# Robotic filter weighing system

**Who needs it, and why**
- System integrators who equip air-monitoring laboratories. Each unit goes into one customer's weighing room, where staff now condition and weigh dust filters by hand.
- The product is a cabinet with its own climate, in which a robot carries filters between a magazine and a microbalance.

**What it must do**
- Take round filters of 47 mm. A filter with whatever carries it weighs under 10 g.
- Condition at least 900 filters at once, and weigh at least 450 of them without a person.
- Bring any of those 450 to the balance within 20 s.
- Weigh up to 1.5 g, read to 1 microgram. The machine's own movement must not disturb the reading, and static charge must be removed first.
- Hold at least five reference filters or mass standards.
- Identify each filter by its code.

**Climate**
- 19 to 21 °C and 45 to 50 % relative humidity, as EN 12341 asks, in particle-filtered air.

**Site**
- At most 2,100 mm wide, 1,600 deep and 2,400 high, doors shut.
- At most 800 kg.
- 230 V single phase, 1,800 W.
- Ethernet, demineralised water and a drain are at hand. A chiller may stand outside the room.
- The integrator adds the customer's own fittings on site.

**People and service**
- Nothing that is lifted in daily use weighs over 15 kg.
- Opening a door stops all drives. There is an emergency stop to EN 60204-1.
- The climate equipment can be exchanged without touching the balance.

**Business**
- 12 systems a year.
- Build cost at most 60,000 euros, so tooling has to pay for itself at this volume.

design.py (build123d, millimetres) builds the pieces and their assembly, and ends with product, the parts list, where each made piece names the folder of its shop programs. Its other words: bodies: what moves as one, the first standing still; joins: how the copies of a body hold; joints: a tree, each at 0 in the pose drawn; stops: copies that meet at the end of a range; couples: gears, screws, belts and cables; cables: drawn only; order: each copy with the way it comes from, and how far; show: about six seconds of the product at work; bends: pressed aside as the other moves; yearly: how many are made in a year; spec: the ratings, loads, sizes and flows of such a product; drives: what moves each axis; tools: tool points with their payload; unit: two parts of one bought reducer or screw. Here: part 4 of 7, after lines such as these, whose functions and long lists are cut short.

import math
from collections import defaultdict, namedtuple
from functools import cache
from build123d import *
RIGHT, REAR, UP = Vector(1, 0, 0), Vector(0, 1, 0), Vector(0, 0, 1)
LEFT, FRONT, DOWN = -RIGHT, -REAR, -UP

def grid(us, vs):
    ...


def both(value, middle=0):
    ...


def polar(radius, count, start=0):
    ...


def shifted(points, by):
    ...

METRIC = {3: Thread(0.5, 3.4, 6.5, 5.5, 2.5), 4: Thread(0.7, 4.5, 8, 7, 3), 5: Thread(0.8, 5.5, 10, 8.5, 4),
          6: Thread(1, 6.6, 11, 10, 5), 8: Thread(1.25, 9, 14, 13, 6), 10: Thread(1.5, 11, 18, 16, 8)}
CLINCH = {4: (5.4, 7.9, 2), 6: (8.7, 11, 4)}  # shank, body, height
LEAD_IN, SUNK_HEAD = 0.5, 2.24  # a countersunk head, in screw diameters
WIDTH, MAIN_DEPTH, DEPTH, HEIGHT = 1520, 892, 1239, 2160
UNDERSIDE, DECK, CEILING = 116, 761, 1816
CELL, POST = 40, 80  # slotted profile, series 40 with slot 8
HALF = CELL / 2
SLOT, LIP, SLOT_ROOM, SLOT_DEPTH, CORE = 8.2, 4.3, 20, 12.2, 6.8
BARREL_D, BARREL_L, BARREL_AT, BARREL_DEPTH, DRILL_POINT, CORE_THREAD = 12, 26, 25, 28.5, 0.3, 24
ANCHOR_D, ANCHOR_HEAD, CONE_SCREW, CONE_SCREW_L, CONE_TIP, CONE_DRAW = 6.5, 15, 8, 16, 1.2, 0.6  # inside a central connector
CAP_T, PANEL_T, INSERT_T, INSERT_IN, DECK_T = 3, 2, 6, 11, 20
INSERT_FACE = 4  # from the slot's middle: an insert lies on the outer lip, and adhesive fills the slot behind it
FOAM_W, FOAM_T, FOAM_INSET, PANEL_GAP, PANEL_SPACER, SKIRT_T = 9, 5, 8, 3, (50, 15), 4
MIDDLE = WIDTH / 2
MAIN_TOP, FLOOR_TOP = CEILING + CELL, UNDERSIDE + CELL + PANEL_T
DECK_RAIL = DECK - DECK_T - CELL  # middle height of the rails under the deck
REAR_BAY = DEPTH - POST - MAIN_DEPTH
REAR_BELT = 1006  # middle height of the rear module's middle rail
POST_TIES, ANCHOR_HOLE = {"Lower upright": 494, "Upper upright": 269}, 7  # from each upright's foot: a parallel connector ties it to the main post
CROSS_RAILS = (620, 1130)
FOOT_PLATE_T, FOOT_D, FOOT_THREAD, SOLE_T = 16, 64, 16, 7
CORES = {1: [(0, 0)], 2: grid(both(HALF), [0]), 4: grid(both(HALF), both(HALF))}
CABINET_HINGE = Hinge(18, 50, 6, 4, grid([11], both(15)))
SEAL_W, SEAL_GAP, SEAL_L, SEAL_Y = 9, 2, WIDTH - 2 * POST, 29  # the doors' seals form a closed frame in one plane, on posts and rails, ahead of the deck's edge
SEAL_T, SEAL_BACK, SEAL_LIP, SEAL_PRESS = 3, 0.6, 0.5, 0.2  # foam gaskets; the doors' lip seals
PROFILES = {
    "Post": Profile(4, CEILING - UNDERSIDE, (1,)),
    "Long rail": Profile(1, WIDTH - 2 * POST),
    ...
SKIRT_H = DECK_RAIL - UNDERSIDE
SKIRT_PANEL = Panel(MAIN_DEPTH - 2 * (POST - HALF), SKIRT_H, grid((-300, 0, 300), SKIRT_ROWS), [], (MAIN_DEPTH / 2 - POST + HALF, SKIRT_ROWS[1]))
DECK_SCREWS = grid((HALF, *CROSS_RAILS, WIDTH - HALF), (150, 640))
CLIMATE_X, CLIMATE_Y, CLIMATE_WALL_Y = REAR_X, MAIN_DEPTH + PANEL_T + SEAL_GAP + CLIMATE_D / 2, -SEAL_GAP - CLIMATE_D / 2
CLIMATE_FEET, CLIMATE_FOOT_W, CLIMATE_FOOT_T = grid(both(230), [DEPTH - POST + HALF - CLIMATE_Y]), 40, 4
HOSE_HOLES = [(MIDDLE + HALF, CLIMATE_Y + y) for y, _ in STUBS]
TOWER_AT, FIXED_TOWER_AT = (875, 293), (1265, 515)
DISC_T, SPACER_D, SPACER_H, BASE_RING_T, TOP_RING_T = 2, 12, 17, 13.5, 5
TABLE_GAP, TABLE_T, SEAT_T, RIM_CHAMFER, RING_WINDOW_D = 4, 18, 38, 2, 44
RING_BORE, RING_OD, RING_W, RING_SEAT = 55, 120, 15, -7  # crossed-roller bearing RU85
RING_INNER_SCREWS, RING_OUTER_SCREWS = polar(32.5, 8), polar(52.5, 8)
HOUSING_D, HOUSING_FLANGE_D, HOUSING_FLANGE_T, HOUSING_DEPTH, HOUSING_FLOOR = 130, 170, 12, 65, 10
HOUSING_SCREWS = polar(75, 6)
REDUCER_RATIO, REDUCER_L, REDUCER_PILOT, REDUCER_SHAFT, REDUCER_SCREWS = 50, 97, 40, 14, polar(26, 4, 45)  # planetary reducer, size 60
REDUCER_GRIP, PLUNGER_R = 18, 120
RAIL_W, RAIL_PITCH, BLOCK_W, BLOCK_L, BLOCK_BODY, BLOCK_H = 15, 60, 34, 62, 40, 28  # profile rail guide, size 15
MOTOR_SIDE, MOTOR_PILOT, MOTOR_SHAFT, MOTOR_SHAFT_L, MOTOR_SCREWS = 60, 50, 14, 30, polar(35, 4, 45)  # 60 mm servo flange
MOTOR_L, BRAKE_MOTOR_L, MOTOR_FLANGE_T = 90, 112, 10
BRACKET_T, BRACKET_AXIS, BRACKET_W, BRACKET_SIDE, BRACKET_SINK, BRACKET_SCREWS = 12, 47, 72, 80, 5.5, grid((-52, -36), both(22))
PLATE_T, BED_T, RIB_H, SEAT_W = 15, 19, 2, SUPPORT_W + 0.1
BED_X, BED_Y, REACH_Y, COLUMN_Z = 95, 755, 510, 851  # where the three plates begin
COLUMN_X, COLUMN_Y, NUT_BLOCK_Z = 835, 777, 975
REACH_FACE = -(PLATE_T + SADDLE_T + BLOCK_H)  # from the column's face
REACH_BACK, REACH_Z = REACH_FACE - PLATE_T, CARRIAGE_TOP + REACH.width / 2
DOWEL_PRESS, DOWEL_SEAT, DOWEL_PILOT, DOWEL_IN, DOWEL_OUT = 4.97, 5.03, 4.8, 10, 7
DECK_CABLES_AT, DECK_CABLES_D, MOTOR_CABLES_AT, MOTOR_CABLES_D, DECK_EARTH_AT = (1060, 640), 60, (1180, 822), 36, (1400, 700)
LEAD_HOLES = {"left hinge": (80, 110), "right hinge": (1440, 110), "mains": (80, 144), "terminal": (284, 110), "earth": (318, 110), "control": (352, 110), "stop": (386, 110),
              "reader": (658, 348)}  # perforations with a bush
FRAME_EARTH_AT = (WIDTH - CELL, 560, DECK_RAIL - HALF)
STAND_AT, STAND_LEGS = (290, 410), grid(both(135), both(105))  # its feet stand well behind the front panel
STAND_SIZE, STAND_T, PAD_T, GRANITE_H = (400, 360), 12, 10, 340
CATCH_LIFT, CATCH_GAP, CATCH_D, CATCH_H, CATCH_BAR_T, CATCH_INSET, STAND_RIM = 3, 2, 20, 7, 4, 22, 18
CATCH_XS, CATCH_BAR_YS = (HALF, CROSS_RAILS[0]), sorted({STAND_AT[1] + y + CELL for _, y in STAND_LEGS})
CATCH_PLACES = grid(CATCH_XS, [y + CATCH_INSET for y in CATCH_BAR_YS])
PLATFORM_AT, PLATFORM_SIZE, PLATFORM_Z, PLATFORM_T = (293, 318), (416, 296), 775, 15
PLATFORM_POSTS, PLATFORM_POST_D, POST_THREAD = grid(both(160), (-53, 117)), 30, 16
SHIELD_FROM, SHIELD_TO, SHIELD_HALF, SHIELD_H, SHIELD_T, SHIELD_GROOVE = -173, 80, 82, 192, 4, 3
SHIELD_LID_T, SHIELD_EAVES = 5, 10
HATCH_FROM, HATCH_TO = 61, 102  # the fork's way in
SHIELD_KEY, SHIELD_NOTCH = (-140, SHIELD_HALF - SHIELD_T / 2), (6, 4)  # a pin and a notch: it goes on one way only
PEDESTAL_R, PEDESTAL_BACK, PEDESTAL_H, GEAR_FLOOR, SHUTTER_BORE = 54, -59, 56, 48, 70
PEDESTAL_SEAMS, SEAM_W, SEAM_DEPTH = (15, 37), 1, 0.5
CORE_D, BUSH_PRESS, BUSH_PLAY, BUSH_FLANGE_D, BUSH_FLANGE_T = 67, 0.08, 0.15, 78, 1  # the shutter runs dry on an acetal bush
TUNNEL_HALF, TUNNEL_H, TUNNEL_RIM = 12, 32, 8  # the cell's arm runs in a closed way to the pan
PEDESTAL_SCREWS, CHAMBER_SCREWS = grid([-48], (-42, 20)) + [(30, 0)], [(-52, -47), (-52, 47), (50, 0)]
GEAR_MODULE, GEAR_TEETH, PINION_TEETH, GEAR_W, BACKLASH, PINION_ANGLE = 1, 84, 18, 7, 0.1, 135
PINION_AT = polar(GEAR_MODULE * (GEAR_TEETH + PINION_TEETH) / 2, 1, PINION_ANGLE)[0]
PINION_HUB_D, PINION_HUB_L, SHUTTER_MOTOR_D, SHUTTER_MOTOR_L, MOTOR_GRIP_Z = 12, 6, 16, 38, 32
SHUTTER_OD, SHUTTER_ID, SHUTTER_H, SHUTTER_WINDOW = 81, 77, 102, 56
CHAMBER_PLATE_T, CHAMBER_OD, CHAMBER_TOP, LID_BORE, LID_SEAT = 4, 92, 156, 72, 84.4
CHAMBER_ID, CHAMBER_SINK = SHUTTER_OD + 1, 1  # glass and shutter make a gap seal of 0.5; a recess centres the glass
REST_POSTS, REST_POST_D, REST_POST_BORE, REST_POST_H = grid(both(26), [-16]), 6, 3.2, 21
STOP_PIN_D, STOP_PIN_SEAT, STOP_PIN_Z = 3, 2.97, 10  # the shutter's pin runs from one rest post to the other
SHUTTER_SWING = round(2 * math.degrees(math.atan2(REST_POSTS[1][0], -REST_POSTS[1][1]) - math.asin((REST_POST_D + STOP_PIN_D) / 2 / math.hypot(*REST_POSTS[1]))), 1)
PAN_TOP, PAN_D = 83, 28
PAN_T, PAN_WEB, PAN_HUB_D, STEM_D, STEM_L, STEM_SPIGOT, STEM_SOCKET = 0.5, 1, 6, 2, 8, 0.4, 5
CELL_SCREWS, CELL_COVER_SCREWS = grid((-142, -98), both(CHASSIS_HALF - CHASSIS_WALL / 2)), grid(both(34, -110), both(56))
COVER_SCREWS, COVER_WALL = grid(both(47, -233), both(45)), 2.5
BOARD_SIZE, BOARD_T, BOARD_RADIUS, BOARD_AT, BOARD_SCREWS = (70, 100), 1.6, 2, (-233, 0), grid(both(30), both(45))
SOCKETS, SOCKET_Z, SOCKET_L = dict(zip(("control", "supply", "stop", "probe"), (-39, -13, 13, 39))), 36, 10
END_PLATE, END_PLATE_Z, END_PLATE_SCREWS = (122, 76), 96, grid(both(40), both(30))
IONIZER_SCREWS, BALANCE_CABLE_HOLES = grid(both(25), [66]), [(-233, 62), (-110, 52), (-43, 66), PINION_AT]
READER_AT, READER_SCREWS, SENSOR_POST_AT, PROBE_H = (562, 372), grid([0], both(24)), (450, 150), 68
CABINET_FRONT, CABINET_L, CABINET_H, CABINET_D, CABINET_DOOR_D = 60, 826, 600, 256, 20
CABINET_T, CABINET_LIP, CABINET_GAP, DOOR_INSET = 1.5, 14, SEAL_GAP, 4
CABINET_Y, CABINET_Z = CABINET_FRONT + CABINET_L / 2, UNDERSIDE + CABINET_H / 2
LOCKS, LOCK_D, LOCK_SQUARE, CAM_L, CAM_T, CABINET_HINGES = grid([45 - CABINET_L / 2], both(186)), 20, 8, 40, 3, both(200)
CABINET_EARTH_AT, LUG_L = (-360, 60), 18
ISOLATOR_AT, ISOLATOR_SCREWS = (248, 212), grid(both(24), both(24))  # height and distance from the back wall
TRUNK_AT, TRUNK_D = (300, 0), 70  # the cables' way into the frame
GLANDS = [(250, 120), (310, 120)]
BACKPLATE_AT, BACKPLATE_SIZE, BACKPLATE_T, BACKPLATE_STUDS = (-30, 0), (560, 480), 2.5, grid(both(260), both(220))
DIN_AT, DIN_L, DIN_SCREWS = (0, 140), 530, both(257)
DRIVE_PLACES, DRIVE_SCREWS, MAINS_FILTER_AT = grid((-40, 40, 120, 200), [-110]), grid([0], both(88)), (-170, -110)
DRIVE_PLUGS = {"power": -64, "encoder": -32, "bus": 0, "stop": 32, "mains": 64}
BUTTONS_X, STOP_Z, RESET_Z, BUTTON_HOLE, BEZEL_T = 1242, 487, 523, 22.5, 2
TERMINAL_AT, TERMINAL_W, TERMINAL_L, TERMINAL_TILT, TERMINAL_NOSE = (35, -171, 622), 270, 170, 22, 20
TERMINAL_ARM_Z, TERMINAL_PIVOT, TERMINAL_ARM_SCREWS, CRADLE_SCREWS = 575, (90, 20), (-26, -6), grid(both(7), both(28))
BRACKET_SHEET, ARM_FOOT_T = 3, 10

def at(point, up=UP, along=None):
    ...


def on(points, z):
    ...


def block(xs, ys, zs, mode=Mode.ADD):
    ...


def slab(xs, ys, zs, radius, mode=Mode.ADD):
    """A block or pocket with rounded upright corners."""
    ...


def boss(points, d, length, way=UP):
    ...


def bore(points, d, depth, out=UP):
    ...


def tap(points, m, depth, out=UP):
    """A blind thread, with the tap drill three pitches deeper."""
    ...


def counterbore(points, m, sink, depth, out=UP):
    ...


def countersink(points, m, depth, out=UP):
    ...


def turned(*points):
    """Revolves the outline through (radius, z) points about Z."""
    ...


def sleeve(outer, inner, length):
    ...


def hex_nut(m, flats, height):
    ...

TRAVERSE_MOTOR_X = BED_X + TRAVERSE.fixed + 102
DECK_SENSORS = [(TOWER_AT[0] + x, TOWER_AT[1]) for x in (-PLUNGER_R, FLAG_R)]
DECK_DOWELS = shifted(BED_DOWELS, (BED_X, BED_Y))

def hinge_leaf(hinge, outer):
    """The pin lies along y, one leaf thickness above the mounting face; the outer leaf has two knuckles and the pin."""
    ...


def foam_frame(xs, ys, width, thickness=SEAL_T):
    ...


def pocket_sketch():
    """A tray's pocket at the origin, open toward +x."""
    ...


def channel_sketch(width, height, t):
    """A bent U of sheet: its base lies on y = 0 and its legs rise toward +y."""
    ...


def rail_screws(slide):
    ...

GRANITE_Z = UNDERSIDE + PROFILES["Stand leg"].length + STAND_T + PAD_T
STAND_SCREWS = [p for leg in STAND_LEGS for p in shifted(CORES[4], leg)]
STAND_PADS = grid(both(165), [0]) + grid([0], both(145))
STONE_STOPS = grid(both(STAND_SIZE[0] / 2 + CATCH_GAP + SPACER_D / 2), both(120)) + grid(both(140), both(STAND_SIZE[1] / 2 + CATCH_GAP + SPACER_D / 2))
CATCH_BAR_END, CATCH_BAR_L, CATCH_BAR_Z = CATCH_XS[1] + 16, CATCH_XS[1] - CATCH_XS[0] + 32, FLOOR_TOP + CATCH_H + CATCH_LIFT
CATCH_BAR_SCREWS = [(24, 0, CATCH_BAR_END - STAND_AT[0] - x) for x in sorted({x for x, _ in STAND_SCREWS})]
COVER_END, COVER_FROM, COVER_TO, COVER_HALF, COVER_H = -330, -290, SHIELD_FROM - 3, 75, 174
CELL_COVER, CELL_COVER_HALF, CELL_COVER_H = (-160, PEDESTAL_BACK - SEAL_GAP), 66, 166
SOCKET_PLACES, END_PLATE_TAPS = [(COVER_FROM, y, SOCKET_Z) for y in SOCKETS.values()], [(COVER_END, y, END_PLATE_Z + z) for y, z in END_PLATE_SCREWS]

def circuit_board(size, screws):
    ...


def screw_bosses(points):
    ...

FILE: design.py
def make_cell_cover():
    """A seam runs round it under its top."""
    seam = (CELL_COVER_H - 20, CELL_COVER_H - 20 + SEAM_W)
    with BuildPart() as cover:
        slab(CELL_COVER, both(CELL_COVER_HALF), (0, CELL_COVER_H), 10)
        fillet(cover.edges().group_by(Axis.Z)[-1], 4)
        block(CELL_COVER, both(CELL_COVER_HALF), seam, Mode.SUBTRACT)
        slab((CELL_COVER[0] + SEAM_DEPTH, CELL_COVER[1] - SEAM_DEPTH), both(CELL_COVER_HALF - SEAM_DEPTH), seam, 10 - SEAM_DEPTH)
        for y in both(CHAMBER_OD / 2):
            block(both(SEAM_DEPTH, CELL_COVER[1]), both(SEAM_W / 2, y), (PEDESTAL_H, seam[1]), Mode.SUBTRACT)
        slab((CELL_COVER[0] + COVER_WALL, CELL_COVER[1] - COVER_WALL), both(CELL_COVER_HALF - COVER_WALL), (0, CELL_COVER_H - COVER_WALL), 8, Mode.SUBTRACT)
        screw_bosses(CELL_COVER_SCREWS)
        block(both(5, CELL_COVER[1]), both(TUNNEL_HALF), (0, TUNNEL_H), Mode.SUBTRACT)
        for y in both(CELL_COVER_HALF):
            block((-86, -84), both(1, y), (25, seam[1]), Mode.SUBTRACT)
    return cover.part


def make_tunnel_gasket():
    with BuildPart() as gasket:
        block(both(TUNNEL_HALF + TUNNEL_RIM), (0, TUNNEL_H + TUNNEL_RIM), (0, SEAL_T))
        block(both(TUNNEL_HALF), (0, TUNNEL_H), (0, SEAL_T), Mode.SUBTRACT)
    return gasket.part


def make_electronics_cover():
    """The sockets sit in its end wall; above them a hatch leads to the board's plugs."""
    end, (low, high) = COVER_END, both(END_PLATE[1] / 2 + 4, END_PLATE_Z)
    with BuildPart() as cover:
        slab((COVER_FROM, COVER_TO), both(COVER_HALF), (0, COVER_H), 6)
        fillet(cover.edges().group_by(Axis.Z)[-1], 4)
        slab((end, COVER_FROM + 8), both(COVER_HALF - 10), (low, high), 4)
        slab((COVER_FROM + COVER_WALL, COVER_TO - COVER_WALL), both(COVER_HALF - COVER_WALL), (0, COVER_H - COVER_WALL), 4, Mode.SUBTRACT)
        block((end + COVER_WALL, COVER_FROM + 9), both(COVER_HALF - 10 - COVER_WALL), (low + COVER_WALL, high - COVER_WALL), Mode.SUBTRACT)
        block(both(COVER_WALL, end), both(50), both(22, END_PLATE_Z), Mode.SUBTRACT)
        boss(END_PLATE_TAPS, 8, 12, RIGHT)
        bore(END_PLATE_TAPS, 2.3, 10, LEFT)
        bore(SOCKET_PLACES, 8.3, COVER_WALL, LEFT)
        screw_bosses(COVER_SCREWS)
    return cover.part


def make_end_plate():
    with BuildPart() as plate:
        slab(*(both(size / 2) for size in END_PLATE), (0, PANEL_T), 4)
        bore(on(END_PLATE_SCREWS, PANEL_T), METRIC[3].clear, PANEL_T)
    return plate.part


@cache
def make_panel_socket():
    """z = 0 is the wall's outer face."""
    with BuildPart() as socket:
        turned((0, -SOCKET_L), (4, -SOCKET_L), (4, 0), (5.5, 0), (5.5, 3), (4, 3), (4, SOCKET_L), (2.8, SOCKET_L), (2.8, 4), (0, 4))
    return socket.part


def make_balance_board():
    return circuit_board(BOARD_SIZE, BOARD_SCREWS)


def make_draught_shield():
    with BuildPart() as shield:
        block((SHIELD_FROM, SHIELD_TO), both(SHIELD_HALF), (-SHIELD_GROOVE, SHIELD_H))
        block((SHIELD_FROM + SHIELD_T, SHIELD_TO - SHIELD_T), both(SHIELD_HALF - SHIELD_T), (-SHIELD_GROOVE, SHIELD_H), Mode.SUBTRACT)
        block(both(35), both(10, SHIELD_HALF), (HATCH_FROM - 3, HATCH_TO), Mode.SUBTRACT)
        block(both(SHIELD_NOTCH[0] / 2, SHIELD_KEY[0]), both(SHIELD_T, SHIELD_KEY[1]), (-SHIELD_GROOVE, SHIELD_NOTCH[1]), Mode.SUBTRACT)
    return shield.part


def make_shield_lid():
    with BuildPart() as lid:
        block((SHIELD_FROM - SHIELD_EAVES, SHIELD_TO + SHIELD_EAVES), both(SHIELD_HALF + SHIELD_EAVES), (0, SHIELD_LID_T))
        chamfer(lid.edges(), 0.5)
    return lid.part


def make_ionizer():
    ys = (PEDESTAL_R + 2, SHIELD_HALF - SHIELD_T - 2)
    with BuildPart() as ionizer:
        block((-52, 48), ys, (0, 128))
        block((-38, 48), ys, (HATCH_FROM - 6, HATCH_TO + 4), Mode.SUBTRACT)
        bore([(x, sum(ys) / 2 + y, HATCH_FROM - 6) for x, y in grid((-24, -8, 8, 24, 40), both(4))], 3, 2)
        tap(on(IONIZER_SCREWS, 0), 4, 12, DOWN)
    return ionizer.part


def pedestal_sketch():
    with BuildSketch() as outline:
        Circle(PEDESTAL_R)
        Rectangle(-PEDESTAL_BACK, 2 * PEDESTAL_R, align=(Align.MAX, Align.CENTER))
        fillet(outline.vertices().group_by(Axis.X)[0], 2)
    return outline.sketch


PINION_Z = GEAR_FLOOR + 0.4
SHUTTER_MOTOR_Z = PINION_Z - PINION_HUB_L - 1


def make_pedestal():
    gear_room, inside = GEAR_MODULE * (GEAR_TEETH + 4), PEDESTAL_R - SEAM_DEPTH
    with BuildPart() as pedestal:
        extrude(pedestal_sketch(), PEDESTAL_H)
        with BuildSketch(*(Plane.XY.offset(z) for z in PEDESTAL_SEAMS)):
            Circle(2 * PEDESTAL_R)
            Circle(inside, mode=Mode.SUBTRACT)
            Rectangle(2 * PEDESTAL_R, 2 * inside, align=(Align.MAX, Align.CENTER), mode=Mode.SUBTRACT)
        extrude(amount=SEAM_W, mode=Mode.SUBTRACT)
        with BuildSketch(Plane.XY.offset(GEAR_FLOOR - BUSH_FLANGE_T)):
            Circle(gear_room / 2)
            with Locations(PINION_AT):
                Circle(GEAR_MODULE * (PINION_TEETH + 5) / 2)
            Circle(CORE_D / 2, mode=Mode.SUBTRACT)
        extrude(amount=PEDESTAL_H, mode=Mode.SUBTRACT)
        slab((PEDESTAL_BACK - 10, TUNNEL_HALF), both(TUNNEL_HALF), (0, 28), 8, Mode.SUBTRACT)
        bore([(0, 0, PEDESTAL_H)], 14, PEDESTAL_H)
        bore(on([PINION_AT], GEAR_FLOOR), SHUTTER_MOTOR_D, GEAR_FLOOR)
        bore([(PEDESTAL_BACK, PINION_AT[1], MOTOR_GRIP_Z)], 4, PINION_AT[0] - PEDESTAL_BACK, LEFT)
        tap(on(CHAMBER_SCREWS + REST_POSTS, PEDESTAL_H), 3, 9)
        tap(on(PEDESTAL_SCREWS, 0), 4, 12, DOWN)
    return pedestal.part


def make_shutter_bush():
    """z = 0 is the flange's face, on which the shutter stands."""
    hole, journal, top = (CORE_D - BUSH_PRESS) / 2, (SHUTTER_BORE - BUSH_PLAY) / 2, PEDESTAL_H - GEAR_FLOOR
    with BuildPart() as bush:
        turned((hole, -BUSH_FLANGE_T), (BUSH_FLANGE_D / 2, -BUSH_FLANGE_T), (BUSH_FLANGE_D / 2, 0), (journal, 0), (journal, top - LEAD_IN), (journal - LEAD_IN, top), (hole, top))
    return bush.part


def gear_sketch(teeth):
    """Involute teeth of 20 degrees; a tooth stands on +x."""
    pitch = GEAR_MODULE * teeth / 2
    base, tip, root = pitch * math.cos(math.radians(20)), pitch + GEAR_MODULE, pitch - 1.25 * GEAR_MODULE
    involute = lambda r: (lambda a: math.tan(a) - a)(math.acos(min(base / r, 1)))
    half = lambda r: (math.pi * GEAR_MODULE / 2 - BACKLASH) / (2 * pitch) + involute(pitch) - involute(r)
    radii = [root, max(base, (root + pitch) / 2), pitch, (pitch + tip) / 2, tip]
    flanks = [(r, -half(r)) for r in radii] + [(r, half(r)) for r in radii[::-1]]
    with BuildSketch() as gear:
        Polygon(*((r * math.cos(a + k * math.tau / teeth), r * math.sin(a + k * math.tau / teeth)) for k in range(teeth) for r, a in flanks), align=None)
    return gear.sketch


def shutter_window():
    with BuildSketch(Plane.XZ) as window:
        with Locations((0, (HATCH_FROM + HATCH_TO) / 2 - GEAR_FLOOR)):
            RectangleRounded(SHUTTER_WINDOW, HATCH_TO - HATCH_FROM, 4)
    return window.sketch


STOP_PIN_WAY = Vector(*polar(1, 1, SHUTTER_SWING / 2 - 90)[0])
STOP_PIN_AT = STOP_PIN_WAY * SHUTTER_OD / 2 + UP * STOP_PIN_Z


def make_shutter():
    """A sleeve on a gear; its window faces +y."""
    with BuildPart() as shutter:
        extrude(gear_sketch(GEAR_TEETH), GEAR_W)
        boss([(0, 0, GEAR_W)], SHUTTER_OD, SHUTTER_H - GEAR_W)
        bore([(0, 0, SHUTTER_H)], SHUTTER_ID, SHUTTER_H - HATCH_FROM + GEAR_FLOOR)
        bore([(0, 0, SHUTTER_H)], SHUTTER_BORE, SHUTTER_H)
        bore([STOP_PIN_AT], STOP_PIN_SEAT, 8, STOP_PIN_WAY)
        extrude(shutter_window(), -SHUTTER_OD, mode=Mode.SUBTRACT)
    return shutter.part


def make_pinion():
    with BuildPart() as pinion:
        extrude(gear_sketch(PINION_TEETH), GEAR_W)
        boss([(0, 0, 0)], PINION_HUB_D, PINION_HUB_L, DOWN)
        bore([(0, 0, GEAR_W)], 3, GEAR_W + PINION_HUB_L)
        bore([(PINION_HUB_D / 2, 0, -PINION_HUB_L / 2)], 3, PINION_HUB_D, RIGHT)
    return pinion.part


def make_shutter_motor():
    r = SHUTTER_MOTOR_D / 2 - 0.04
    with BuildPart() as motor:
        turned((0, -SHUTTER_MOTOR_L), (r - 1, -SHUTTER_MOTOR_L), (r - 1, -18), (r, -18), (r, 0), (1.55, 0), (1.55, -8.1), (0, -8.1))
    return motor.part


def make_shutter_shaft():
    with BuildPart() as shaft:
        turned((0, -8), (1.49, -8), (1.49, 10.5), (1.2, 11), (0, 11))
        block((1, 2), both(2), (1.5, 11), Mode.SUBTRACT)
    return shaft.part


def make_chamber_plate():
    with BuildPart() as plate:
        extrude(pedestal_sketch(), CHAMBER_PLATE_T)
        bore([(0, 0, CHAMBER_PLATE_T)], CHAMBER_ID, CHAMBER_PLATE_T)
        bore([(0, 0, CHAMBER_PLATE_T)], CHAMBER_OD + 0.2, CHAMBER_SINK)
        countersink(on(CHAMBER_SCREWS, CHAMBER_PLATE_T), 3, CHAMBER_PLATE_T)
    return plate.part


def make_chamber_glass():
    foot = PEDESTAL_H + CHAMBER_PLATE_T - CHAMBER_SINK
    with BuildPart() as tube:
        turned((CHAMBER_ID / 2, foot), (CHAMBER_OD / 2, foot), (CHAMBER_OD / 2, CHAMBER_TOP), (CHAMBER_ID / 2, CHAMBER_TOP))
        block(both(SHUTTER_WINDOW / 2), (0, CHAMBER_OD), (foot, HATCH_TO), Mode.SUBTRACT)
    return tube.part


def make_chamber_lid():
    """A ring that sits in the glass tube and takes a glass disc."""
    spigot = CHAMBER_ID / 2 - 0.3
    with BuildPart() as lid:
        turned((LID_BORE / 2, -4), (spigot, -4), (spigot, 0), (CHAMBER_OD / 2 + 1, 0), (CHAMBER_OD / 2 + 1, 6), (LID_SEAT / 2, 6), (LID_SEAT / 2, 3), (LID_BORE / 2, 3))
    return lid.part


def make_lid_glass():
    with BuildPart() as disc:
        boss([(0, 0, 0)], LID_SEAT - 0.4, 3)
    return disc.part


@cache
def make_rest_post():
    return sleeve(REST_POST_D, REST_POST_BORE, REST_POST_H)


def make_tray_rest():
    """Open toward +x."""
    with BuildPart() as rest:
        with BuildSketch():
            Circle(37)
            add(pocket_sketch(), mode=Mode.SUBTRACT)
            with Locations(*((y, x) for x, y in REST_POSTS)):
                Circle(1.7, mode=Mode.SUBTRACT)
        extrude(amount=DISC_T)
    return rest.part


def make_pan():
    """A rim on four spokes; the filter lies on its top."""
    with BuildPart() as pan:
        with BuildSketch():
            Circle(PAN_D / 2)
            Circle(PAN_D / 2 - PAN_WEB, mode=Mode.SUBTRACT)
            for angle in (0, 90):
                Rectangle(PAN_D - PAN_WEB, PAN_WEB, rotation=angle)
            Circle(PAN_HUB_D / 2)
            Circle(STEM_D / 2 + 0.05, mode=Mode.SUBTRACT)
        extrude(amount=PAN_T)
    return pan.part


def make_pan_stem():
    """z = 0 is the collar on which the pan's hub is welded."""
    r, foot = STEM_D / 2, PAN_T - STEM_L
    with BuildPart() as stem:
        turned((0, foot), (r, foot), (r, -PAN_T), (PAN_HUB_D / 2, -PAN_T), (PAN_HUB_D / 2, 0), (r, 0), (r, STEM_SPIGOT), (0, STEM_SPIGOT))
    return stem.part


def make_code_reader():
    with BuildPart() as reader:
        slab(both(20), both(30), (0, 30), 3)
        slab(both(14), both(14), (29, 30), 3, Mode.SUBTRACT)
        counterbore(on(READER_SCREWS, 30), 4, 5, 30)
    return reader.part


def make_sensor_post():
    with BuildPart() as post:
        turned((0, -12), (2.4, -12), (3, -11.4), (3, -2.5), (2.3, -2.5), (2.3, 0), (12, 0), (12, 4), (7, 9), (7, PROBE_H + 10), (0, PROBE_H + 10))
        bore([(7, 0, PROBE_H)], 8.1, 14, RIGHT)
        bore([(0, 0, PROBE_H + 10)], 4, 10)
    return post.part


def make_balance_probe():
    with BuildPart() as probe:
        turned((0, -75), (3, -75), (4, -70), (4, 26), (3, 28), (0, 28))
    return probe.part


def make_power_adapter():
    with BuildPart() as adapter:
        slab(both(60), both(25), (0, 30), 6)
        fillet(adapter.edges().group_by(Axis.Z)[-1], 4)
    return adapter.part


# ---- Control cabinet: it lies on its back, with x toward the rear and y up
def fold(plane, length, *corners):
    """Sheet as thick as the cabinet's, bent along these corners of its middle line."""
    with BuildSketch(plane) as section:
        with BuildLine():
            FilletPolyline(*corners, radius=1.5 * CABINET_T)
        trace(line_width=CABINET_T)
    return extrude(section.sketch, length / 2, both=True, mode=Mode.PRIVATE)


SHEET_MIDDLE, SHEET_BEND = CABINET_T / 2, 2 * CABINET_T
CABINET_SCREWS = shifted(SKIRT_PANEL.on_u, (MAIN_DEPTH / 2 - CABINET_Y, UNDERSIDE + SKIRT_H / 2 - CABINET_Z))
CABINET_PIN = CABINET_D + CABINET_GAP / 2
CABINET_HINGE_HOLES = [(y + v, u) for y in CABINET_HINGES for u, v in CABINET_HINGE.screws]


def make_cabinet():
    """Back, front wall and rear wall, each wall with a lip; top and bottom are welded on."""
    x, lip, z = CABINET_L / 2 - SHEET_MIDDLE, CABINET_L / 2 - CABINET_LIP, CABINET_D - SHEET_MIDDLE
    with BuildPart() as body:
        add(fold(Plane.XZ, CABINET_H - 2 * CABINET_T, (-lip, z), (-x, z), (-x, SHEET_MIDDLE), (x, SHEET_MIDDLE), (x, z), (lip, z)))
        bore(on(CABINET_SCREWS, CABINET_T), 7, CABINET_T)
        bore(on([TRUNK_AT], CABINET_T), TRUNK_D, CABINET_T)
        bore(on(shifted(BACKPLATE_STUDS, BACKPLATE_AT) + [CABINET_EARTH_AT], CABINET_T), 5, CABINET_T)
        bore([(-CABINET_L / 2, *p) for p in shifted(ISOLATOR_SCREWS, ISOLATOR_AT)], METRIC[4].clear, CABINET_T, LEFT)
        bore([(-CABINET_L / 2, *ISOLATOR_AT)], 12, CABINET_T, LEFT)
        bore([(CABINET_L / 2, y, CABINET_PIN - u) for y, u in CABINET_HINGE_HOLES], CLINCH[4][0], CABINET_T, RIGHT)
    return body.part


def make_cabinet_top():
    """Lies on its outer face; y runs from the cabinet's back to the lip."""
    lip, root, y = CABINET_L - 2 * CABINET_LIP - 1, CABINET_D - SHEET_BEND - 1, CABINET_D - SHEET_MIDDLE
    with BuildPart() as end:
        slab(both(CABINET_L / 2), (0, CABINET_D), (0, CABINET_T), SHEET_BEND)
        block(both(lip / 2 + CABINET_T), (root, CABINET_D), (0, CABINET_T), Mode.SUBTRACT)
        add(fold(Plane.YZ, lip, (root, SHEET_MIDDLE), (y, SHEET_MIDDLE), (y, CABINET_LIP)))
    return end.part


def make_cabinet_bottom():
    with BuildPart() as end:
        add(make_cabinet_top())
        bore([(-x, z, CABINET_T) for x, z in GLANDS], 16.2, CABINET_T)
    return end.part


CABINET_DOOR_L, CABINET_DOOR_H = CABINET_L - 2 * DOOR_INSET, CABINET_H - 2 * DOOR_INSET
DOOR_EARTH = (0, CABINET_HINGE.screws[0][0])  # on the hinged rim


def folded_pan(length, width, depth):
    """Four rims that meet at the corners; its underside lies on z = 0."""
    with BuildPart(mode=Mode.PRIVATE) as pan:
        for plane, span, fold_l in ((Plane.XZ, length, width), (Plane.YZ, width, length)):
            side = span / 2 - SHEET_MIDDLE
            add(fold(plane, fold_l - 2 * SHEET_BEND, (-side, depth), (-side, SHEET_MIDDLE), (side, SHEET_MIDDLE), (side, depth)))
        rim, closing = (SHEET_BEND + 1, depth), CABINET_T + 0.1
        for side in (-1, 1):
            block(both(SHEET_MIDDLE, side * (length / 2 - SHEET_MIDDLE)), both(width / 2 - closing), rim)
            block(both(length / 2 - closing), both(SHEET_MIDDLE, side * (width / 2 - SHEET_MIDDLE)), rim)
    return pan.part


def make_cabinet_door():
    """A folded tray that lies on its outer face, with x toward the front; its rim presses the gasket on the flat of the lips."""
    with BuildPart() as door:
        add(folded_pan(CABINET_DOOR_L, CABINET_DOOR_H, CABINET_DOOR_D))
        bore([(-x, y, CABINET_T) for x, y in LOCKS], LOCK_D + 0.2, CABINET_T)
        for points, d in ((CABINET_HINGE_HOLES, CLINCH[4][0]), ([DOOR_EARTH], 5)):
            bore([(-CABINET_DOOR_L / 2, y, CABINET_DOOR_D + CABINET_GAP / 2 - u) for y, u in points], d, CABINET_T, LEFT)
    return door.part


def make_cabinet_gasket():
    return foam_frame(both(CABINET_L / 2 - 2), both(CABINET_H / 2 - 2), SEAL_W)


def make_cabinet_hinge_base():
    return hinge_leaf(CABINET_HINGE, True)


def make_cabinet_hinge_leaf():
    with BuildPart() as leaf:
        add(hinge_leaf(CABINET_HINGE, False))
        slab((4, CABINET_HINGE.width), both(CABINET_HINGE.length / 2), (-DOOR_INSET, 0), 3)
        bore(on(CABINET_HINGE.screws, 0), METRIC[4].clear, DOOR_INSET)
    return leaf.part


LOCK_DEPTH = CABINET_DOOR_D + CABINET_GAP + CABINET_T  # from the door's face to the back of the lip


def make_lock_housing():
    with BuildPart() as housing:
        turned((6.1, 2 - LOCK_DEPTH), (LOCK_D / 2, 2 - LOCK_DEPTH), (LOCK_D / 2, 0), (14, 0), (14, 3), (12, 5), (8.1, 5), (8.1, -8), (6.1, -8))
    return housing.part


def make_lock_insert():
    with BuildPart() as insert:
        turned((0, -LOCK_DEPTH), (8, -LOCK_DEPTH), (8, 1.9 - LOCK_DEPTH), (6, 1.9 - LOCK_DEPTH), (6, -7.9), (8, -7.9), (8, -1), (2.5, -1), (2.5, 4), (0, 4))
        block(both(6), both(1), (-1, 4))
        block(both(LOCK_SQUARE / 2), both(LOCK_SQUARE / 2), (0.2 - LOCK_DEPTH - CAM_T, -LOCK_DEPTH))
        tap([(0, 0, 0.2 - LOCK_DEPTH - CAM_T)], 6, 10, DOWN)
    return insert.part


def make_lock_cam():
    """Its rim is a ramp, which draws the door onto its gasket."""
    with BuildPart() as cam:
        slab((-CAM_L, 9), both(9), (-CAM_T, 0), 6)
        chamfer(cam.edges().group_by(Axis.Z)[-1], 4, CAM_T / 2, reference=cam.faces().sort_by(Axis.Z)[-1])
        block(both(LOCK_SQUARE / 2 + 0.05), both(LOCK_SQUARE / 2 + 0.05), (-CAM_T, 0), Mode.SUBTRACT)
    return cam.part


def make_lock_ring():
    return hex_nut(LOCK_D, 27, 5)


def make_isolator_switch():
    """z = 0 is the wall's inner face; the shaft points out."""
    with BuildPart() as switch:
        slab(both(30), both(30), (-10, 0), 3)
        block(both(22), both(27), (-64, -10))
        block(both(3.02), both(3.02), (0, 26))
        bore(on(ISOLATOR_SCREWS, 0), 4, 10)
    return switch.part


def make_isolator_plate():
    with BuildPart() as plate:
        slab(both(36), both(36), (0, 8), 4)
        bore([(0, 0, 8)], 10, 8)
        countersink(on(ISOLATOR_SCREWS, 8), 4, 8)
    return plate.part


def make_isolator_knob():
    with BuildPart() as knob:
        turned((0, 8.5), (34, 8.5), (34, 20), (30, 20), (28, 14), (0, 14))
        slab(both(7), (-36, 26), (14, 38), 6)
        block(both(3), both(3), (8.5, 24.5), Mode.SUBTRACT)
    return knob.part


def make_backplate():
    with BuildPart() as plate:
        slab(*(both(size / 2) for size in BACKPLATE_SIZE), (0, BACKPLATE_T), 4)
        bore(on(BACKPLATE_STUDS, BACKPLATE_T), 6, BACKPLATE_T)
        bore(on(BACKPLATE_TAPS, BACKPLATE_T), 4, BACKPLATE_T)
    return plate.part


DIN_TAPS = grid([DIN_AT[0] + x for x in DIN_SCREWS], [DIN_AT[1]])
DRIVE_TAPS = [p for place in DRIVE_PLACES + [MAINS_FILTER_AT] for p in shifted(DRIVE_SCREWS, place)]
BACKPLATE_TAPS = DIN_TAPS + DRIVE_TAPS


def make_din_rail():
    """Top-hat rail 35 x 7.5 to EN 60715."""
    half = [(13.5, 0), (13.5, 6.5), (17.5, 6.5), (17.5, 7.5), (12.5, 7.5), (12.5, 1)]
    with BuildPart() as rail:
        with BuildSketch(Plane.YZ):
            Polygon(*half, *((-y, z) for y, z in half[::-1]), align=None)
        extrude(amount=DIN_L / 2, both=True)
        bore(on(grid(DIN_SCREWS, [0]), 1), METRIC[4].clear, 1)
    return rail.part


Module = namedtuple("Module", "xs width height depth poles")
MODULES = {  # along the DIN rail
    "Terminal block": Module([-225], 50, 60, 48, 8),
    "Circuit breaker": Module([-162], 72, 86, 72, 4),
    "Contactor": Module([-102, -56], 45, 78, 88, 4),
    "Safety relay": Module([-9], 45, 100, 112, 7),
    "Power supply": Module([43], 50, 124, 118, 4),
    "Motion controller": Module([143], 140, 100, 76, 16),
    "Network switch": Module([232], 32, 110, 80, 3),
}


def din_module(name):
    """Its clip grips the rail's lips; the terminals are on the two shoulders."""
    _, width, height, depth, poles = MODULES[name]
    with BuildPart() as module:
        block(both(width / 2), both(height / 2), (4, depth - 18))
        block(both(width / 2), both(height / 2 - 16), (depth - 18, depth))
        block(both(width), both(15.5), (0, 7.5), Mode.SUBTRACT)
        block(both(width), both(17.5), (6.5, 7.5), Mode.SUBTRACT)
        with Locations((0, 0, depth - 18)), GridLocations(width / poles, height - 16, poles, 2):
            Cylinder(2, 8, mode=Mode.SUBTRACT)
    return module.part


def make_terminal_block():
    return din_module("Terminal block")


def make_circuit_breaker():
    return din_module("Circuit breaker")


def make_contactor():
    return din_module("Contactor")


def make_safety_relay():
    return din_module("Safety relay")


def make_power_supply():
    return din_module("Power supply")


def make_motion_controller():
    return din_module("Motion controller")


def make_network_switch():
    return din_module("Network switch")


def make_servo_drive():
    with BuildPart() as drive:
        slab(both(26), both(95), (0, 3), 3)
        block((-26, 12), both(80), (3, 135))
        with Locations((19, 0, 69)), GridLocations(0, 12, 1, 13):
            Box(14, 2, 132)
        for y in DRIVE_PLUGS.values():
            block((-18, 2), both(14, y), (135, 149))
        bore(on(DRIVE_SCREWS, 3), METRIC[4].clear, 3)
    return drive.part


def make_mains_filter():
    with BuildPart() as can:
        slab(both(26), both(95), (0, 3), 3)
        slab(both(26), both(62), (3, 48), 3)
        block(both(18), both(78), (14, 30))
        bore(on(DRIVE_SCREWS, 3), METRIC[4].clear, 3)
    return can.part


# ---- Buttons: 22 mm panel fittings, z = 0 on the bezel
def make_button_bezel():
    with BuildPart() as bezel:
        with BuildSketch():
            SlotCenterToCenter(RESET_Z - STOP_Z, 44, rotation=90)
        extrude(amount=BEZEL_T)
        bore(on(grid([0], both((RESET_Z - STOP_Z) / 2)), BEZEL_T), BUTTON_HOLE, BEZEL_T)
    return bezel.part


def make_stop_button():
    with BuildPart() as button:
        turned((0, -50), (9, -50), (9, -18), (11, -18), (11, 0), (15, 0), (15, 12), (17, 12), (17, 28), (20, 29), (20, 38), (15, 42), (0, 43))
    return button.part


def make_reset_button():
    with BuildPart() as button:
        turned((0, -50), (9, -50), (9, -18), (11, -18), (11, 0), (14.5, 0), (14.5, 6), (12, 8), (11, 6), (0, 6.5))
    return button.part


def make_button_ring():
    return hex_nut(22, 27, 6)


# ---- Terminal: z = 0 is its underside, y = 0 its front edge
SCREEN = Plane(origin=(0, 0, TERMINAL_NOSE), x_dir=RIGHT, z_dir=(0, -math.sin(math.radians(TERMINAL_TILT)), math.cos(math.radians(TERMINAL_TILT))))
ARM_X = HALF - TERMINAL_AT[0]
CRADLE_Y = -TERMINAL_AT[1] - TERMINAL_PIVOT[0]
CRADLE_TAPS = shifted(CRADLE_SCREWS, (ARM_X, CRADLE_Y))


def on_screen(width, length, radius, top, thickness, mode=Mode.ADD):
    with BuildSketch(SCREEN.offset(top)) as outline:
        with Locations((0, TERMINAL_L / 2)):
            RectangleRounded(width, length, radius)
    extrude(outline.sketch, -thickness, mode=mode)


def make_terminal_frame():
    with BuildPart() as frame:
        for x in both(TERMINAL_W / 2 - 2):
            with BuildSketch(Plane.YZ.offset(x)):
                Polygon((45, 32), (62, 2), (82, 2), (105, 56), align=None)
            extrude(amount=2, both=True)
        on_screen(TERMINAL_W, TERMINAL_L, 8, 0, 14)
        on_screen(TERMINAL_W - 6, TERMINAL_L - 6, 5, 0, 2, Mode.SUBTRACT)
    return frame.part


def make_terminal_glass():
    with BuildPart() as glass:
        on_screen(TERMINAL_W - 6, TERMINAL_L - 6, 5, 0, 2)
        with BuildSketch(SCREEN):
            with Locations((0, TERMINAL_L / 2 + 7)):
                Rectangle(236, 132)
        extrude(amount=-2, mode=Mode.SUBTRACT)
    return glass.part


def make_terminal_display():
    with BuildPart() as display:
        with BuildSketch(SCREEN):
            with Locations((0, TERMINAL_L / 2 + 7)):
                Rectangle(236, 132)
        extrude(amount=-2)
    return display.part

def make_terminal_base():
    half, back = TERMINAL_W / 2 - 22, 140
    with BuildPart() as base:
        slab(both(half), (44, back), (0, 90), 10)
        boss([(x, 22, 0) for x in both(half)], 18, 30)
        block(both(half), (18, 50), (9, 40))
        split(bisect_by=SCREEN.offset(-14), keep=Keep.BOTTOM)
        with Locations((0, back, 42)), GridLocations(6, 0, 33, 1):
            Box(3, 4, 26, mode=Mode.SUBTRACT)
        for x, width, height in ((-50, 15, 13), (-30, 8, 10), (-14, 9, 4), (8, 15, 6)):  # network, supply, USB-C, HDMI
            block(both(width / 2, x), both(8, back), both(height / 2, 14), Mode.SUBTRACT)
        with Locations((0, 106, 37)), GridLocations(2 * half, 7, 2, 7), Locations(Rot(-TERMINAL_TILT, 0, 0)):  # grooves over the side sockets
            Box(4, 3, 26, mode=Mode.SUBTRACT)
        bore([(x, back, 14) for x in (32, 54, 74)], 12, 3, REAR)
        for x, y in grid(both(half), (92, 116)):  # USB-A
            block(both(8, x), both(6.5, y), (11, 17), Mode.SUBTRACT)
        tap(on(CRADLE_TAPS, 0), 4, 9, DOWN)
    return base.part


def make_terminal_arm():
    """Lies on its side: the foot bears on x = 0, y is up, and the arm reaches along x to the pivot."""
    (reach, rise), half = TERMINAL_PIVOT, 12
    with BuildPart() as arm:
        with BuildSketch() as side:
            Polygon((0, -36), (ARM_FOOT_T, -36), (ARM_FOOT_T, rise - half), (reach, rise - half), (reach, rise + half), (0, rise + half), align=None)
            fillet(side.vertices().sort_by_distance((ARM_FOOT_T, rise - half))[0], 8.5)
            with Locations((reach, rise)):
                Circle(half)
        extrude(amount=HALF, both=True)
        bore([(ARM_FOOT_T, y, 0) for y in TERMINAL_ARM_SCREWS], METRIC[6].clear, ARM_FOOT_T, RIGHT)
        for out in (UP, DOWN):
            tap([out * HALF + (reach, rise, 0)], 5, 12, out)
    return arm.part


def make_terminal_cradle():
    """A bent U, upside down: the terminal stands on z = 0."""
    drop, width = TERMINAL_AT[2] - TERMINAL_ARM_Z - TERMINAL_PIVOT[1], CELL + 2 * BRACKET_SHEET
    with BuildPart() as cradle:
        extrude(Plane.XZ * channel_sketch(width, drop + 10, BRACKET_SHEET), 38, both=True)
        with BuildSketch(Plane.YZ):
            Polygon((-38, 0), (38, 0), (38, 12), (12, drop + 10), (-12, drop + 10), (-38, 12), align=None)
        extrude(amount=CELL, both=True, mode=Mode.INTERSECT)
        bore(on(CRADLE_SCREWS, BRACKET_SHEET), METRIC[4].clear, BRACKET_SHEET)
        bore([(width / 2, 0, drop)], METRIC[5].clear, width, RIGHT)
    return cradle.part


# ---- Where each copy stands, and the order in which it goes in
places, bodies, joins, order = defaultdict(list), defaultdict(list, frame=[]), [], []
HOME = Location()


def turned_by(frame, way):
    return (frame * Pos(way)).position - frame.position


def put(copies, way, travel):
    return {"put": [copies] if isinstance(copies, str) else copies, "from": [round(v, 4) for v in way], "travel": travel}


def copy(piece, place, body="frame"):
    places[piece].append(place)
    bodies[body].append(f"{piece}-{len(places[piece])}")
    return bodies[body][-1]


def last(piece, back=0):
    return f"{piece}-{len(places[piece]) - back}"


def every(*kinds):
    return [f"{piece}-{k + 1}" for piece in kinds for k in range(len(places[piece]))]


def fit(piece, spots, way, travel, body="frame"):
    return put([copy(piece, spot, body) for spot in (spots if isinstance(spots, list) else [spots])], way, travel)


def screw(piece, points, out, body="frame", frame=HOME, travel=None):
    """Fasteners whose bearing faces lie at these points of the frame."""
    length = float(piece.rpartition("x")[2]) if piece[-1].isdigit() and "x" in piece else 20
    return fit(piece, [frame * at(p, out) for p in points], turned_by(frame, out), travel or length + 30, body)


def bench(name, *steps):
    """What is built aside as a group."""
    name = f"{name} {sum('group' in step for step in order) + 1}"
    order.append({"group": name, "steps": list(steps)})
    return "@" + name


def join(kind, *copies):
    joins.extend([copies[0], other, kind] for other in copies[1:])


def slot_nuts(points, out, slot, frame=HOME):
    """Hammer nuts under these points of a profile's face; slot is the way that the slot runs."""
    steps = []
    for point in points:
        place, way = frame * at(point, out, out.cross(slot)), turned_by(frame, out)
        steps.append(fit("Hammer nut", place, way, 25) | {"turn": {"at": list(place.position), "axis": [round(v, 4) for v in way], "angle": 90}})
    return steps


def connectors(name, place, ends):
    """Barrels and anchors in these ends of a profile that is placed so."""
    cells, length, *_ = PROFILES[name]
    spots = []
    for end in ends:
        for x, y in CORES[cells]:
            inward, face = (UP, DOWN)[end], REAR * math.copysign(1, y)
            spots.append(place * at((x, y, end * length), inward, face.cross(inward)))
    return spots


def cone_screw(spot):
    return screw("Connector screw", [(0, CONE_TIP, BARREL_AT)], REAR, frame=spot, travel=25)


def connect(name, place, bolts=(0, 1)):
    """A barrel in each end, and an anchor with its cone screw in those ends that are named. The screws are tightened once the member is in place."""
    steps = []
    for end in PROFILES[name].joints:
        for spot in connectors(name, place, [end]):
            steps.append(fit("Connector barrel", spot, turned_by(spot, REAR), 35))
            if end in bolts:
                steps += [fit("Connector bolt", spot, turned_by(spot, DOWN), 40), cone_screw(spot)]
    if name in POST_TIES:
        face = turned_by(place, REAR)
        spot = at((place * Pos(0, 0, POST_TIES[name])).position + FRONT * HALF, REAR, face.cross(REAR))
        barrel = spot * Pos(0, 0, HALF - BARREL_AT)
        steps += [fit("Connector barrel", barrel, face, 35), fit("Parallel bolt", spot, FRONT, 40), cone_screw(barrel)]
    return steps


def lying(start, along, face):
    """A profile's place: face is the side from which its barrels go in."""
    return at(start, along, face.cross(along))


def rail(name, start, along, face, way, travel, **words):
    place = lying(start, along, face)
    return put(bench(name, fit(name, place, UP, 10), *connect(name, place, **words)), way, travel)


def end_caps(owner, *ends):
    steps = []
    for point, out in ends:
        steps.append(fit("End cap", at(point, out, UP), out, 15, body_of(owner)))
        join("press", last("End cap"), owner)
    return steps


def body_of(name):
    return next(body for body, copies in bodies.items() if name in copies)


def panel(piece, shape, centre, out, along, way=None, travel=60):
    """A flat panel that stays; hammer nuts lie under its holes, for what is screwed through it."""
    place = at(centre, out, along)
    order.extend([*slot_nuts(on(shape.on_u, 0), UP, RIGHT, place), fit(piece, place, way or out, travel)])


def gasketed(piece, gasket, shape, thickness, seat, *fittings):
    """A panel that comes off, with its gasket and spacers stuck to it; seat lies on the frame."""
    out, place, holes = turned_by(seat, UP), seat * Pos(0, 0, PANEL_GAP), shape.on_u + shape.on_v
    spacers = [seat * at(point, UP, slot) for points, slot in ((shape.on_u, RIGHT), (shape.on_v, REAR)) for point in on(points, 0)]
    steps = [fit(piece, place, out, 10), fit(gasket, place * Pos(0, 0, -FOAM_T), -out, 20), fit("Panel spacer", spacers, -out, 20)]
    join("glue", last(piece), last(gasket), *steps[-1]["put"])
    order.extend(slot_nuts(on(shape.on_u, 0), UP, RIGHT, seat) + slot_nuts(on(shape.on_v, 0), UP, REAR, seat))
    order.extend([put(bench(piece, *steps, *fittings), out, 80), screw("Panel screw M6x16", on(holes, thickness), UP, frame=place)])


def leg(name, x, y):
    steps = [fit(name, lying((x, y, UNDERSIDE), UP, RIGHT if x < MIDDLE else LEFT), UP, 10)]
    plate = at((x, y, UNDERSIDE), DOWN)
    steps += [fit("Foot plate", plate, DOWN, 30), screw("Cap screw M8x25", on(CORES[4], FOOT_PLATE_T - 8.5), UP, frame=plate)]
    foot = bench("Foot", fit("Levelling foot", Pos(x, y, 0), UP, 10), fit("Foot sole", Pos(x, y, 0), DOWN, 10), fit("Nut M16", at((x, y, UNDERSIDE - FOOT_PLATE_T), DOWN), UP, 60))
    join("glue", last("Foot sole"), last("Levelling foot"))
    return bench(name, *steps, put(foot, DOWN, 60))


def ladder(long_rail, side_rail, cross_rail, z):
    """A level of the main frame; it slides down the posts' slots."""
    drop = CEILING - z + 60
    sides = [lying((POST, y, z), RIGHT, face) for y, face in ((HALF, REAR), (MAIN_DEPTH - HALF, FRONT))]
    steps = [fit(long_rail, sides, UP, 10)]
    steps += [rail(cross_rail, (x, CELL, z), REAR, RIGHT, RIGHT, WIDTH - x) for x in CROSS_RAILS]
    steps += [step for place in sides for step in connect(long_rail, place)]
    order.append(put(bench("Ladder", *steps), UP, drop))
    for x, face in ((HALF, LEFT), (WIDTH - HALF, RIGHT)):
        order.append(rail(side_rail, (x, POST, z), REAR, face, UP, drop))


INSERT_DROP = SLOT_DEPTH - INSERT_IN  # an insert stands on the floor of its slot


def bed_in(sheet, *members):
    """The fixed sheets round the air's way are bonded to the frame with an elastic MS polymer adhesive. It also fills their joints of 1 round the posts,
    and plugs the slots and corners that pass under a sheet or a gasket"""
    join("glue", sheet, *members)


def rear_side(x, out):
    """One side of the rear module, built from the bottom up, with its post."""
    y0, slide = MAIN_DEPTH, REAR_BAY + 40
    steps = [rail("Rear bay rail", (x, y0, UNDERSIDE + CELL), REAR, out, UP, 10)]
    for upright, insert, z, head, head_z in (("Lower upright", "Lower insert", UNDERSIDE + POST, "Rear bay rail", REAR_BELT), ("Upper upright", "Upper insert", REAR_BELT + CELL, "Rear bay head", CEILING - HALF)):
        sill = last("Rear bay rail")
        steps.append(rail(upright, (x, y0 + HALF, z), UP, out, FRONT, 60))
        steps.append(fit(insert, at((x + out.X * (INSERT_FACE - INSERT_T / 2) - INSERT_T / 2, y0 + (REAR_BAY + CELL) / 2, z + PROFILES[upright].length / 2 - INSERT_DROP), RIGHT, REAR), UP, 900))
        steps.append(rail(head, (x, y0, head_z), REAR, out, FRONT, slide))
        bed_in(last(insert), sill, last(upright), last(head))
    steps.append(rail("Rear post", (x, DEPTH - CELL, UNDERSIDE), UP, out, UP, CEILING))
    bed_in(last("Rear post"), last("Lower insert"), last("Upper insert"))
    return bench("Rear side", *steps)


def lay_frame():
    for x, y in grid((CELL, WIDTH - CELL), (CELL, MAIN_DEPTH - CELL)):
        order.append(put(leg("Post", x, y), UP, 10))
    ladder("Long rail", "Side rail", "Floor cross rail", UNDERSIDE + HALF)
    floor, sides = UNDERSIDE + CELL, [rear_side(HALF, LEFT), rear_side(WIDTH - HALF, RIGHT)]
    low = lying((CELL, DEPTH - CELL, UNDERSIDE + HALF), RIGHT, UP)
    steps, ledges = [fit("Rear bottom rail", low, UP, 10), rail("Rear mullion", (MIDDLE, DEPTH - HALF, floor), UP, FRONT, RIGHT, MIDDLE + 20)], []
    for x, out, sill in ((POST - HALF, LEFT, "Rear bay rail-1"), (WIDTH - POST + HALF, RIGHT, "Rear bay rail-3")):  # a ledge under each of the floor's edges in the rear module
        steps.append(rail("Rear bay head", (x, MAIN_DEPTH, UNDERSIDE + HALF), REAR, -out, out, 60))
        ledges.append(last("Rear bay head"))
        bed_in(ledges[-1], sill)
    bottom = bench("Rear bottom rail", *steps, *connect("Rear bottom rail", low))
    order.append(put(bench("Rear module", put(sides[0], UP, 10), put(sides[1], RIGHT, 10), put(bottom, DOWN, 60)), UP, CEILING))
    order.extend(slot_nuts(on(shifted(CLIMATE_FEET, (CLIMATE_X, CLIMATE_Y)), floor), UP, RIGHT) + slot_nuts(on(CATCH_PLACES, floor), UP, REAR))
    order.append(fit("Floor", Pos(0, 0, floor), UP, CEILING))
    order.extend([screw("Hose union", on(HOSE_HOLES, FLOOR_TOP), UP), screw("Lock ring", on(HOSE_HOLES, floor), DOWN)])
    order.extend([screw("Catch", on(CATCH_PLACES, FLOOR_TOP), UP), screw("Cap screw M6x20", on(CATCH_PLACES, FLOOR_TOP + CATCH_H), UP)])
    bed_in("Floor-1", *every("Long rail", "Side rail", "Floor cross rail", "Rear bottom rail"), *ledges)


def lay_stand():
    legs = [leg("Stand leg", x, y) for x, y in shifted(STAND_LEGS, STAND_AT)]
    plate = Pos(*STAND_AT, UNDERSIDE + PROFILES["Stand leg"].length)
    steps = [put(one, UP, 10) for one in legs] + [fit("Leg collar", [Pos(*p, FLOOR_TOP) for p in shifted(STAND_LEGS, STAND_AT)], UP, PROFILES["Stand leg"].length)]
    join("glue", "Floor-1", *every("Leg collar"))
    steps += [fit("Stand plate", plate, UP, 20), screw("Cap screw M8x30", on(STAND_SCREWS, STAND_T), UP, frame=plate)]
    for y in CATCH_BAR_YS:
        bar = at((CATCH_BAR_END, y, CATCH_BAR_Z), LEFT, UP)
        steps += [*slot_nuts(CATCH_BAR_SCREWS, REAR, RIGHT, bar), fit("Catch bar", bar, REAR, 20), screw("Cap screw M6x14", [(x, CATCH_BAR_T, z) for x, _, z in CATCH_BAR_SCREWS], REAR, frame=bar)]
    steps += [fit("Spacer", [plate * Pos(*p, STAND_T) for p in STONE_STOPS], UP, 20), screw("Cap screw M5x30", on(STONE_STOPS, STAND_T + SPACER_H), UP, frame=plate)]
    steps.append(fit("Damping pad", [plate * Pos(*p, STAND_T) for p in STAND_PADS], UP, 20))
    pads = steps[-1]["put"]
    join("glue", "Stand plate-1", *pads)
    order.extend([put(bench("Stand", *steps), UP, CEILING), fit("Granite", Pos(*STAND_AT, GRANITE_Z), UP, CEILING)])
    join("rests", "Granite-1", *pads)
    order.append(fit("Platform post", [Pos(*p, GRANITE_Z + GRANITE_H) for p in shifted(PLATFORM_POSTS, PLATFORM_AT)], UP, 40))


def motor(piece, place, body, rotor_body, way):
    rotor = "Brake rotor" if piece == "Brake motor" else "Servo rotor"
    return put([copy(piece, place, body), copy(rotor, place, rotor_body)], way, 45)


TRAVERSE_FRAME = Pos(BED_X, BED_Y, DECK + BED_T)
REACH_FRAME = at((COLUMN_X + REACH_FACE, REACH_Y, REACH_Z), RIGHT, REAR)
LIFT_FRAME = at((COLUMN_X, COLUMN_Y, COLUMN_Z), RIGHT, UP)
AXIS = Pos(*TOWER_AT, DECK - DECK_T)
TRAVERSE_BRACKET = at((TRAVERSE_MOTOR_X, BED_Y, DECK), UP, LEFT)
MOTOR_SEAT = at((0, 0, BRACKET_AXIS), RIGHT, UP)
TABLE_MOTOR = AXIS * Pos(0, 0, -HOUSING_DEPTH - REDUCER_L)


def motor_bolts(length, flange, body="frame"):
    """They go in from the motor's back, along its four flutes."""
    return screw(f"Cap screw M5x{length}", on(MOTOR_SCREWS, -MOTOR_FLANGE_T), DOWN, body, flange, BRAKE_MOTOR_L + 50)


def earth_lug(place, body="frame", fastener="Nut M5", piece="Earth lug"):
    """On bare metal, which the coat leaves free."""
    return [fit(piece, place, turned_by(place, UP), 25, body), screw(fastener, [(0, 0, 1)], UP, body, place, 25)]


def dowelled(piece, place, points, top, body="frame"):
    """The piece, with dowels pressed into its face at this height."""
    steps = [fit(piece, place, UP, 10, body), fit("Dowel 5x16", [place * Pos(*p, top - DOWEL_IN) for p in points], turned_by(place, UP), 20, body)]
    join("press", last(piece), *steps[-1]["put"])
    return bench(piece, *steps)


def lay_deck():
    ladder("Deck long rail", "Deck side rail", "Deck cross rail", DECK_RAIL)
    order.extend([*slot_nuts([FRAME_EARTH_AT], LEFT, REAR), *earth_lug(at(FRAME_EARTH_AT, LEFT, DOWN), fastener="Cap screw M6x12", piece="Frame lug")])
    face = AXIS * Pos(0, 0, -HOUSING_DEPTH)
    reducer = put([copy("Reducer", face), copy("Reducer output", face, "turntable"), copy("Reducer input", face, "turntable rotor")], UP, 10)
    geared = bench("Geared motor", reducer, motor("Servo motor", TABLE_MOTOR, "frame", "turntable rotor", DOWN), motor_bolts(16, TABLE_MOTOR),
                   screw("Set screw M4x6", [(MOTOR_SHAFT / 2 + 5, 0, REDUCER_GRIP)], RIGHT, "turntable rotor", TABLE_MOTOR))
    ring = AXIS * Pos(0, 0, RING_SEAT)
    drive = bench("Turntable drive", fit("Bearing housing", AXIS, UP, 10), put(geared, DOWN, 50), screw("Cap screw M5x20", on(REDUCER_SCREWS, HOUSING_FLOOR), UP, frame=face, travel=90),
                  put([copy("Table bearing outer", ring), copy("Table bearing inner", ring, "turntable")], UP, 30), screw("Cap screw M5x20", on(RING_OUTER_SCREWS, RING_W - 5.4), UP, frame=ring),
                  fit("Table hub", AXIS, UP, 80, "turntable"))
    steps = [put(dowelled("Deck", Pos(0, 0, DECK - DECK_T), DECK_DOWELS, DECK_T), UP, 10), put(drive, DOWN, 50), screw("Cap screw M6x25", on(HOUSING_SCREWS, -HOUSING_FLANGE_T), DOWN, frame=AXIS)]
    steps += [fit(piece, Pos(*p, DECK + TABLE_GAP - gap), DOWN, 50) for piece, p, gap in zip(("Earthing plunger", "Table switch"), DECK_SENSORS, (2, TABLE_GAP))]
    steps += [screw("Thin nut", on(DECK_SENSORS, DECK - DECK_T), DOWN), *earth_lug(at((*DECK_EARTH_AT, DECK - DECK_T), DOWN, FRONT), fastener="Cap screw M5x16")]
    steps += [screw(bush, on(points, DECK), UP) for bush, points in (("Chain bush", [DECK_CABLES_AT]), ("Motor bush", [MOTOR_CABLES_AT]), ("Lead bush", LEAD_HOLES.values()))]
    order.extend(slot_nuts(on(DECK_SCREWS, DECK - DECK_T), UP, REAR))
    order.extend([put(bench("Deck", *steps), UP, CEILING - DECK + 350), screw("Cap screw M6x20", on(DECK_SCREWS, DECK - 10), UP)])
    order.append(fit("Power adapter", Pos(190, 135, DECK), UP, 40))
    join("rests", "Power adapter-1", "Deck-1")


def rails(axis, slide, frame, base):
    up = turned_by(frame, UP)
    return [fit(f"{axis.title()} rail", [frame * Pos(slide.rail_from, y, 0) for y in both(slide.gauge / 2)], up, 20, base),
            screw("Cap screw M4x20", on(rail_screws(slide), RAIL_W - 5.3), UP, base, frame)]


def buffered(unit, face, body):
    """A bearing block with a buffer stuck to this face."""
    steps = [put(unit, UP, 10), fit("Buffer", face, turned_by(face, UP), 20, body)]
    join("glue", last("Buffer"), unit[0])
    return bench("Bearing block", *steps)
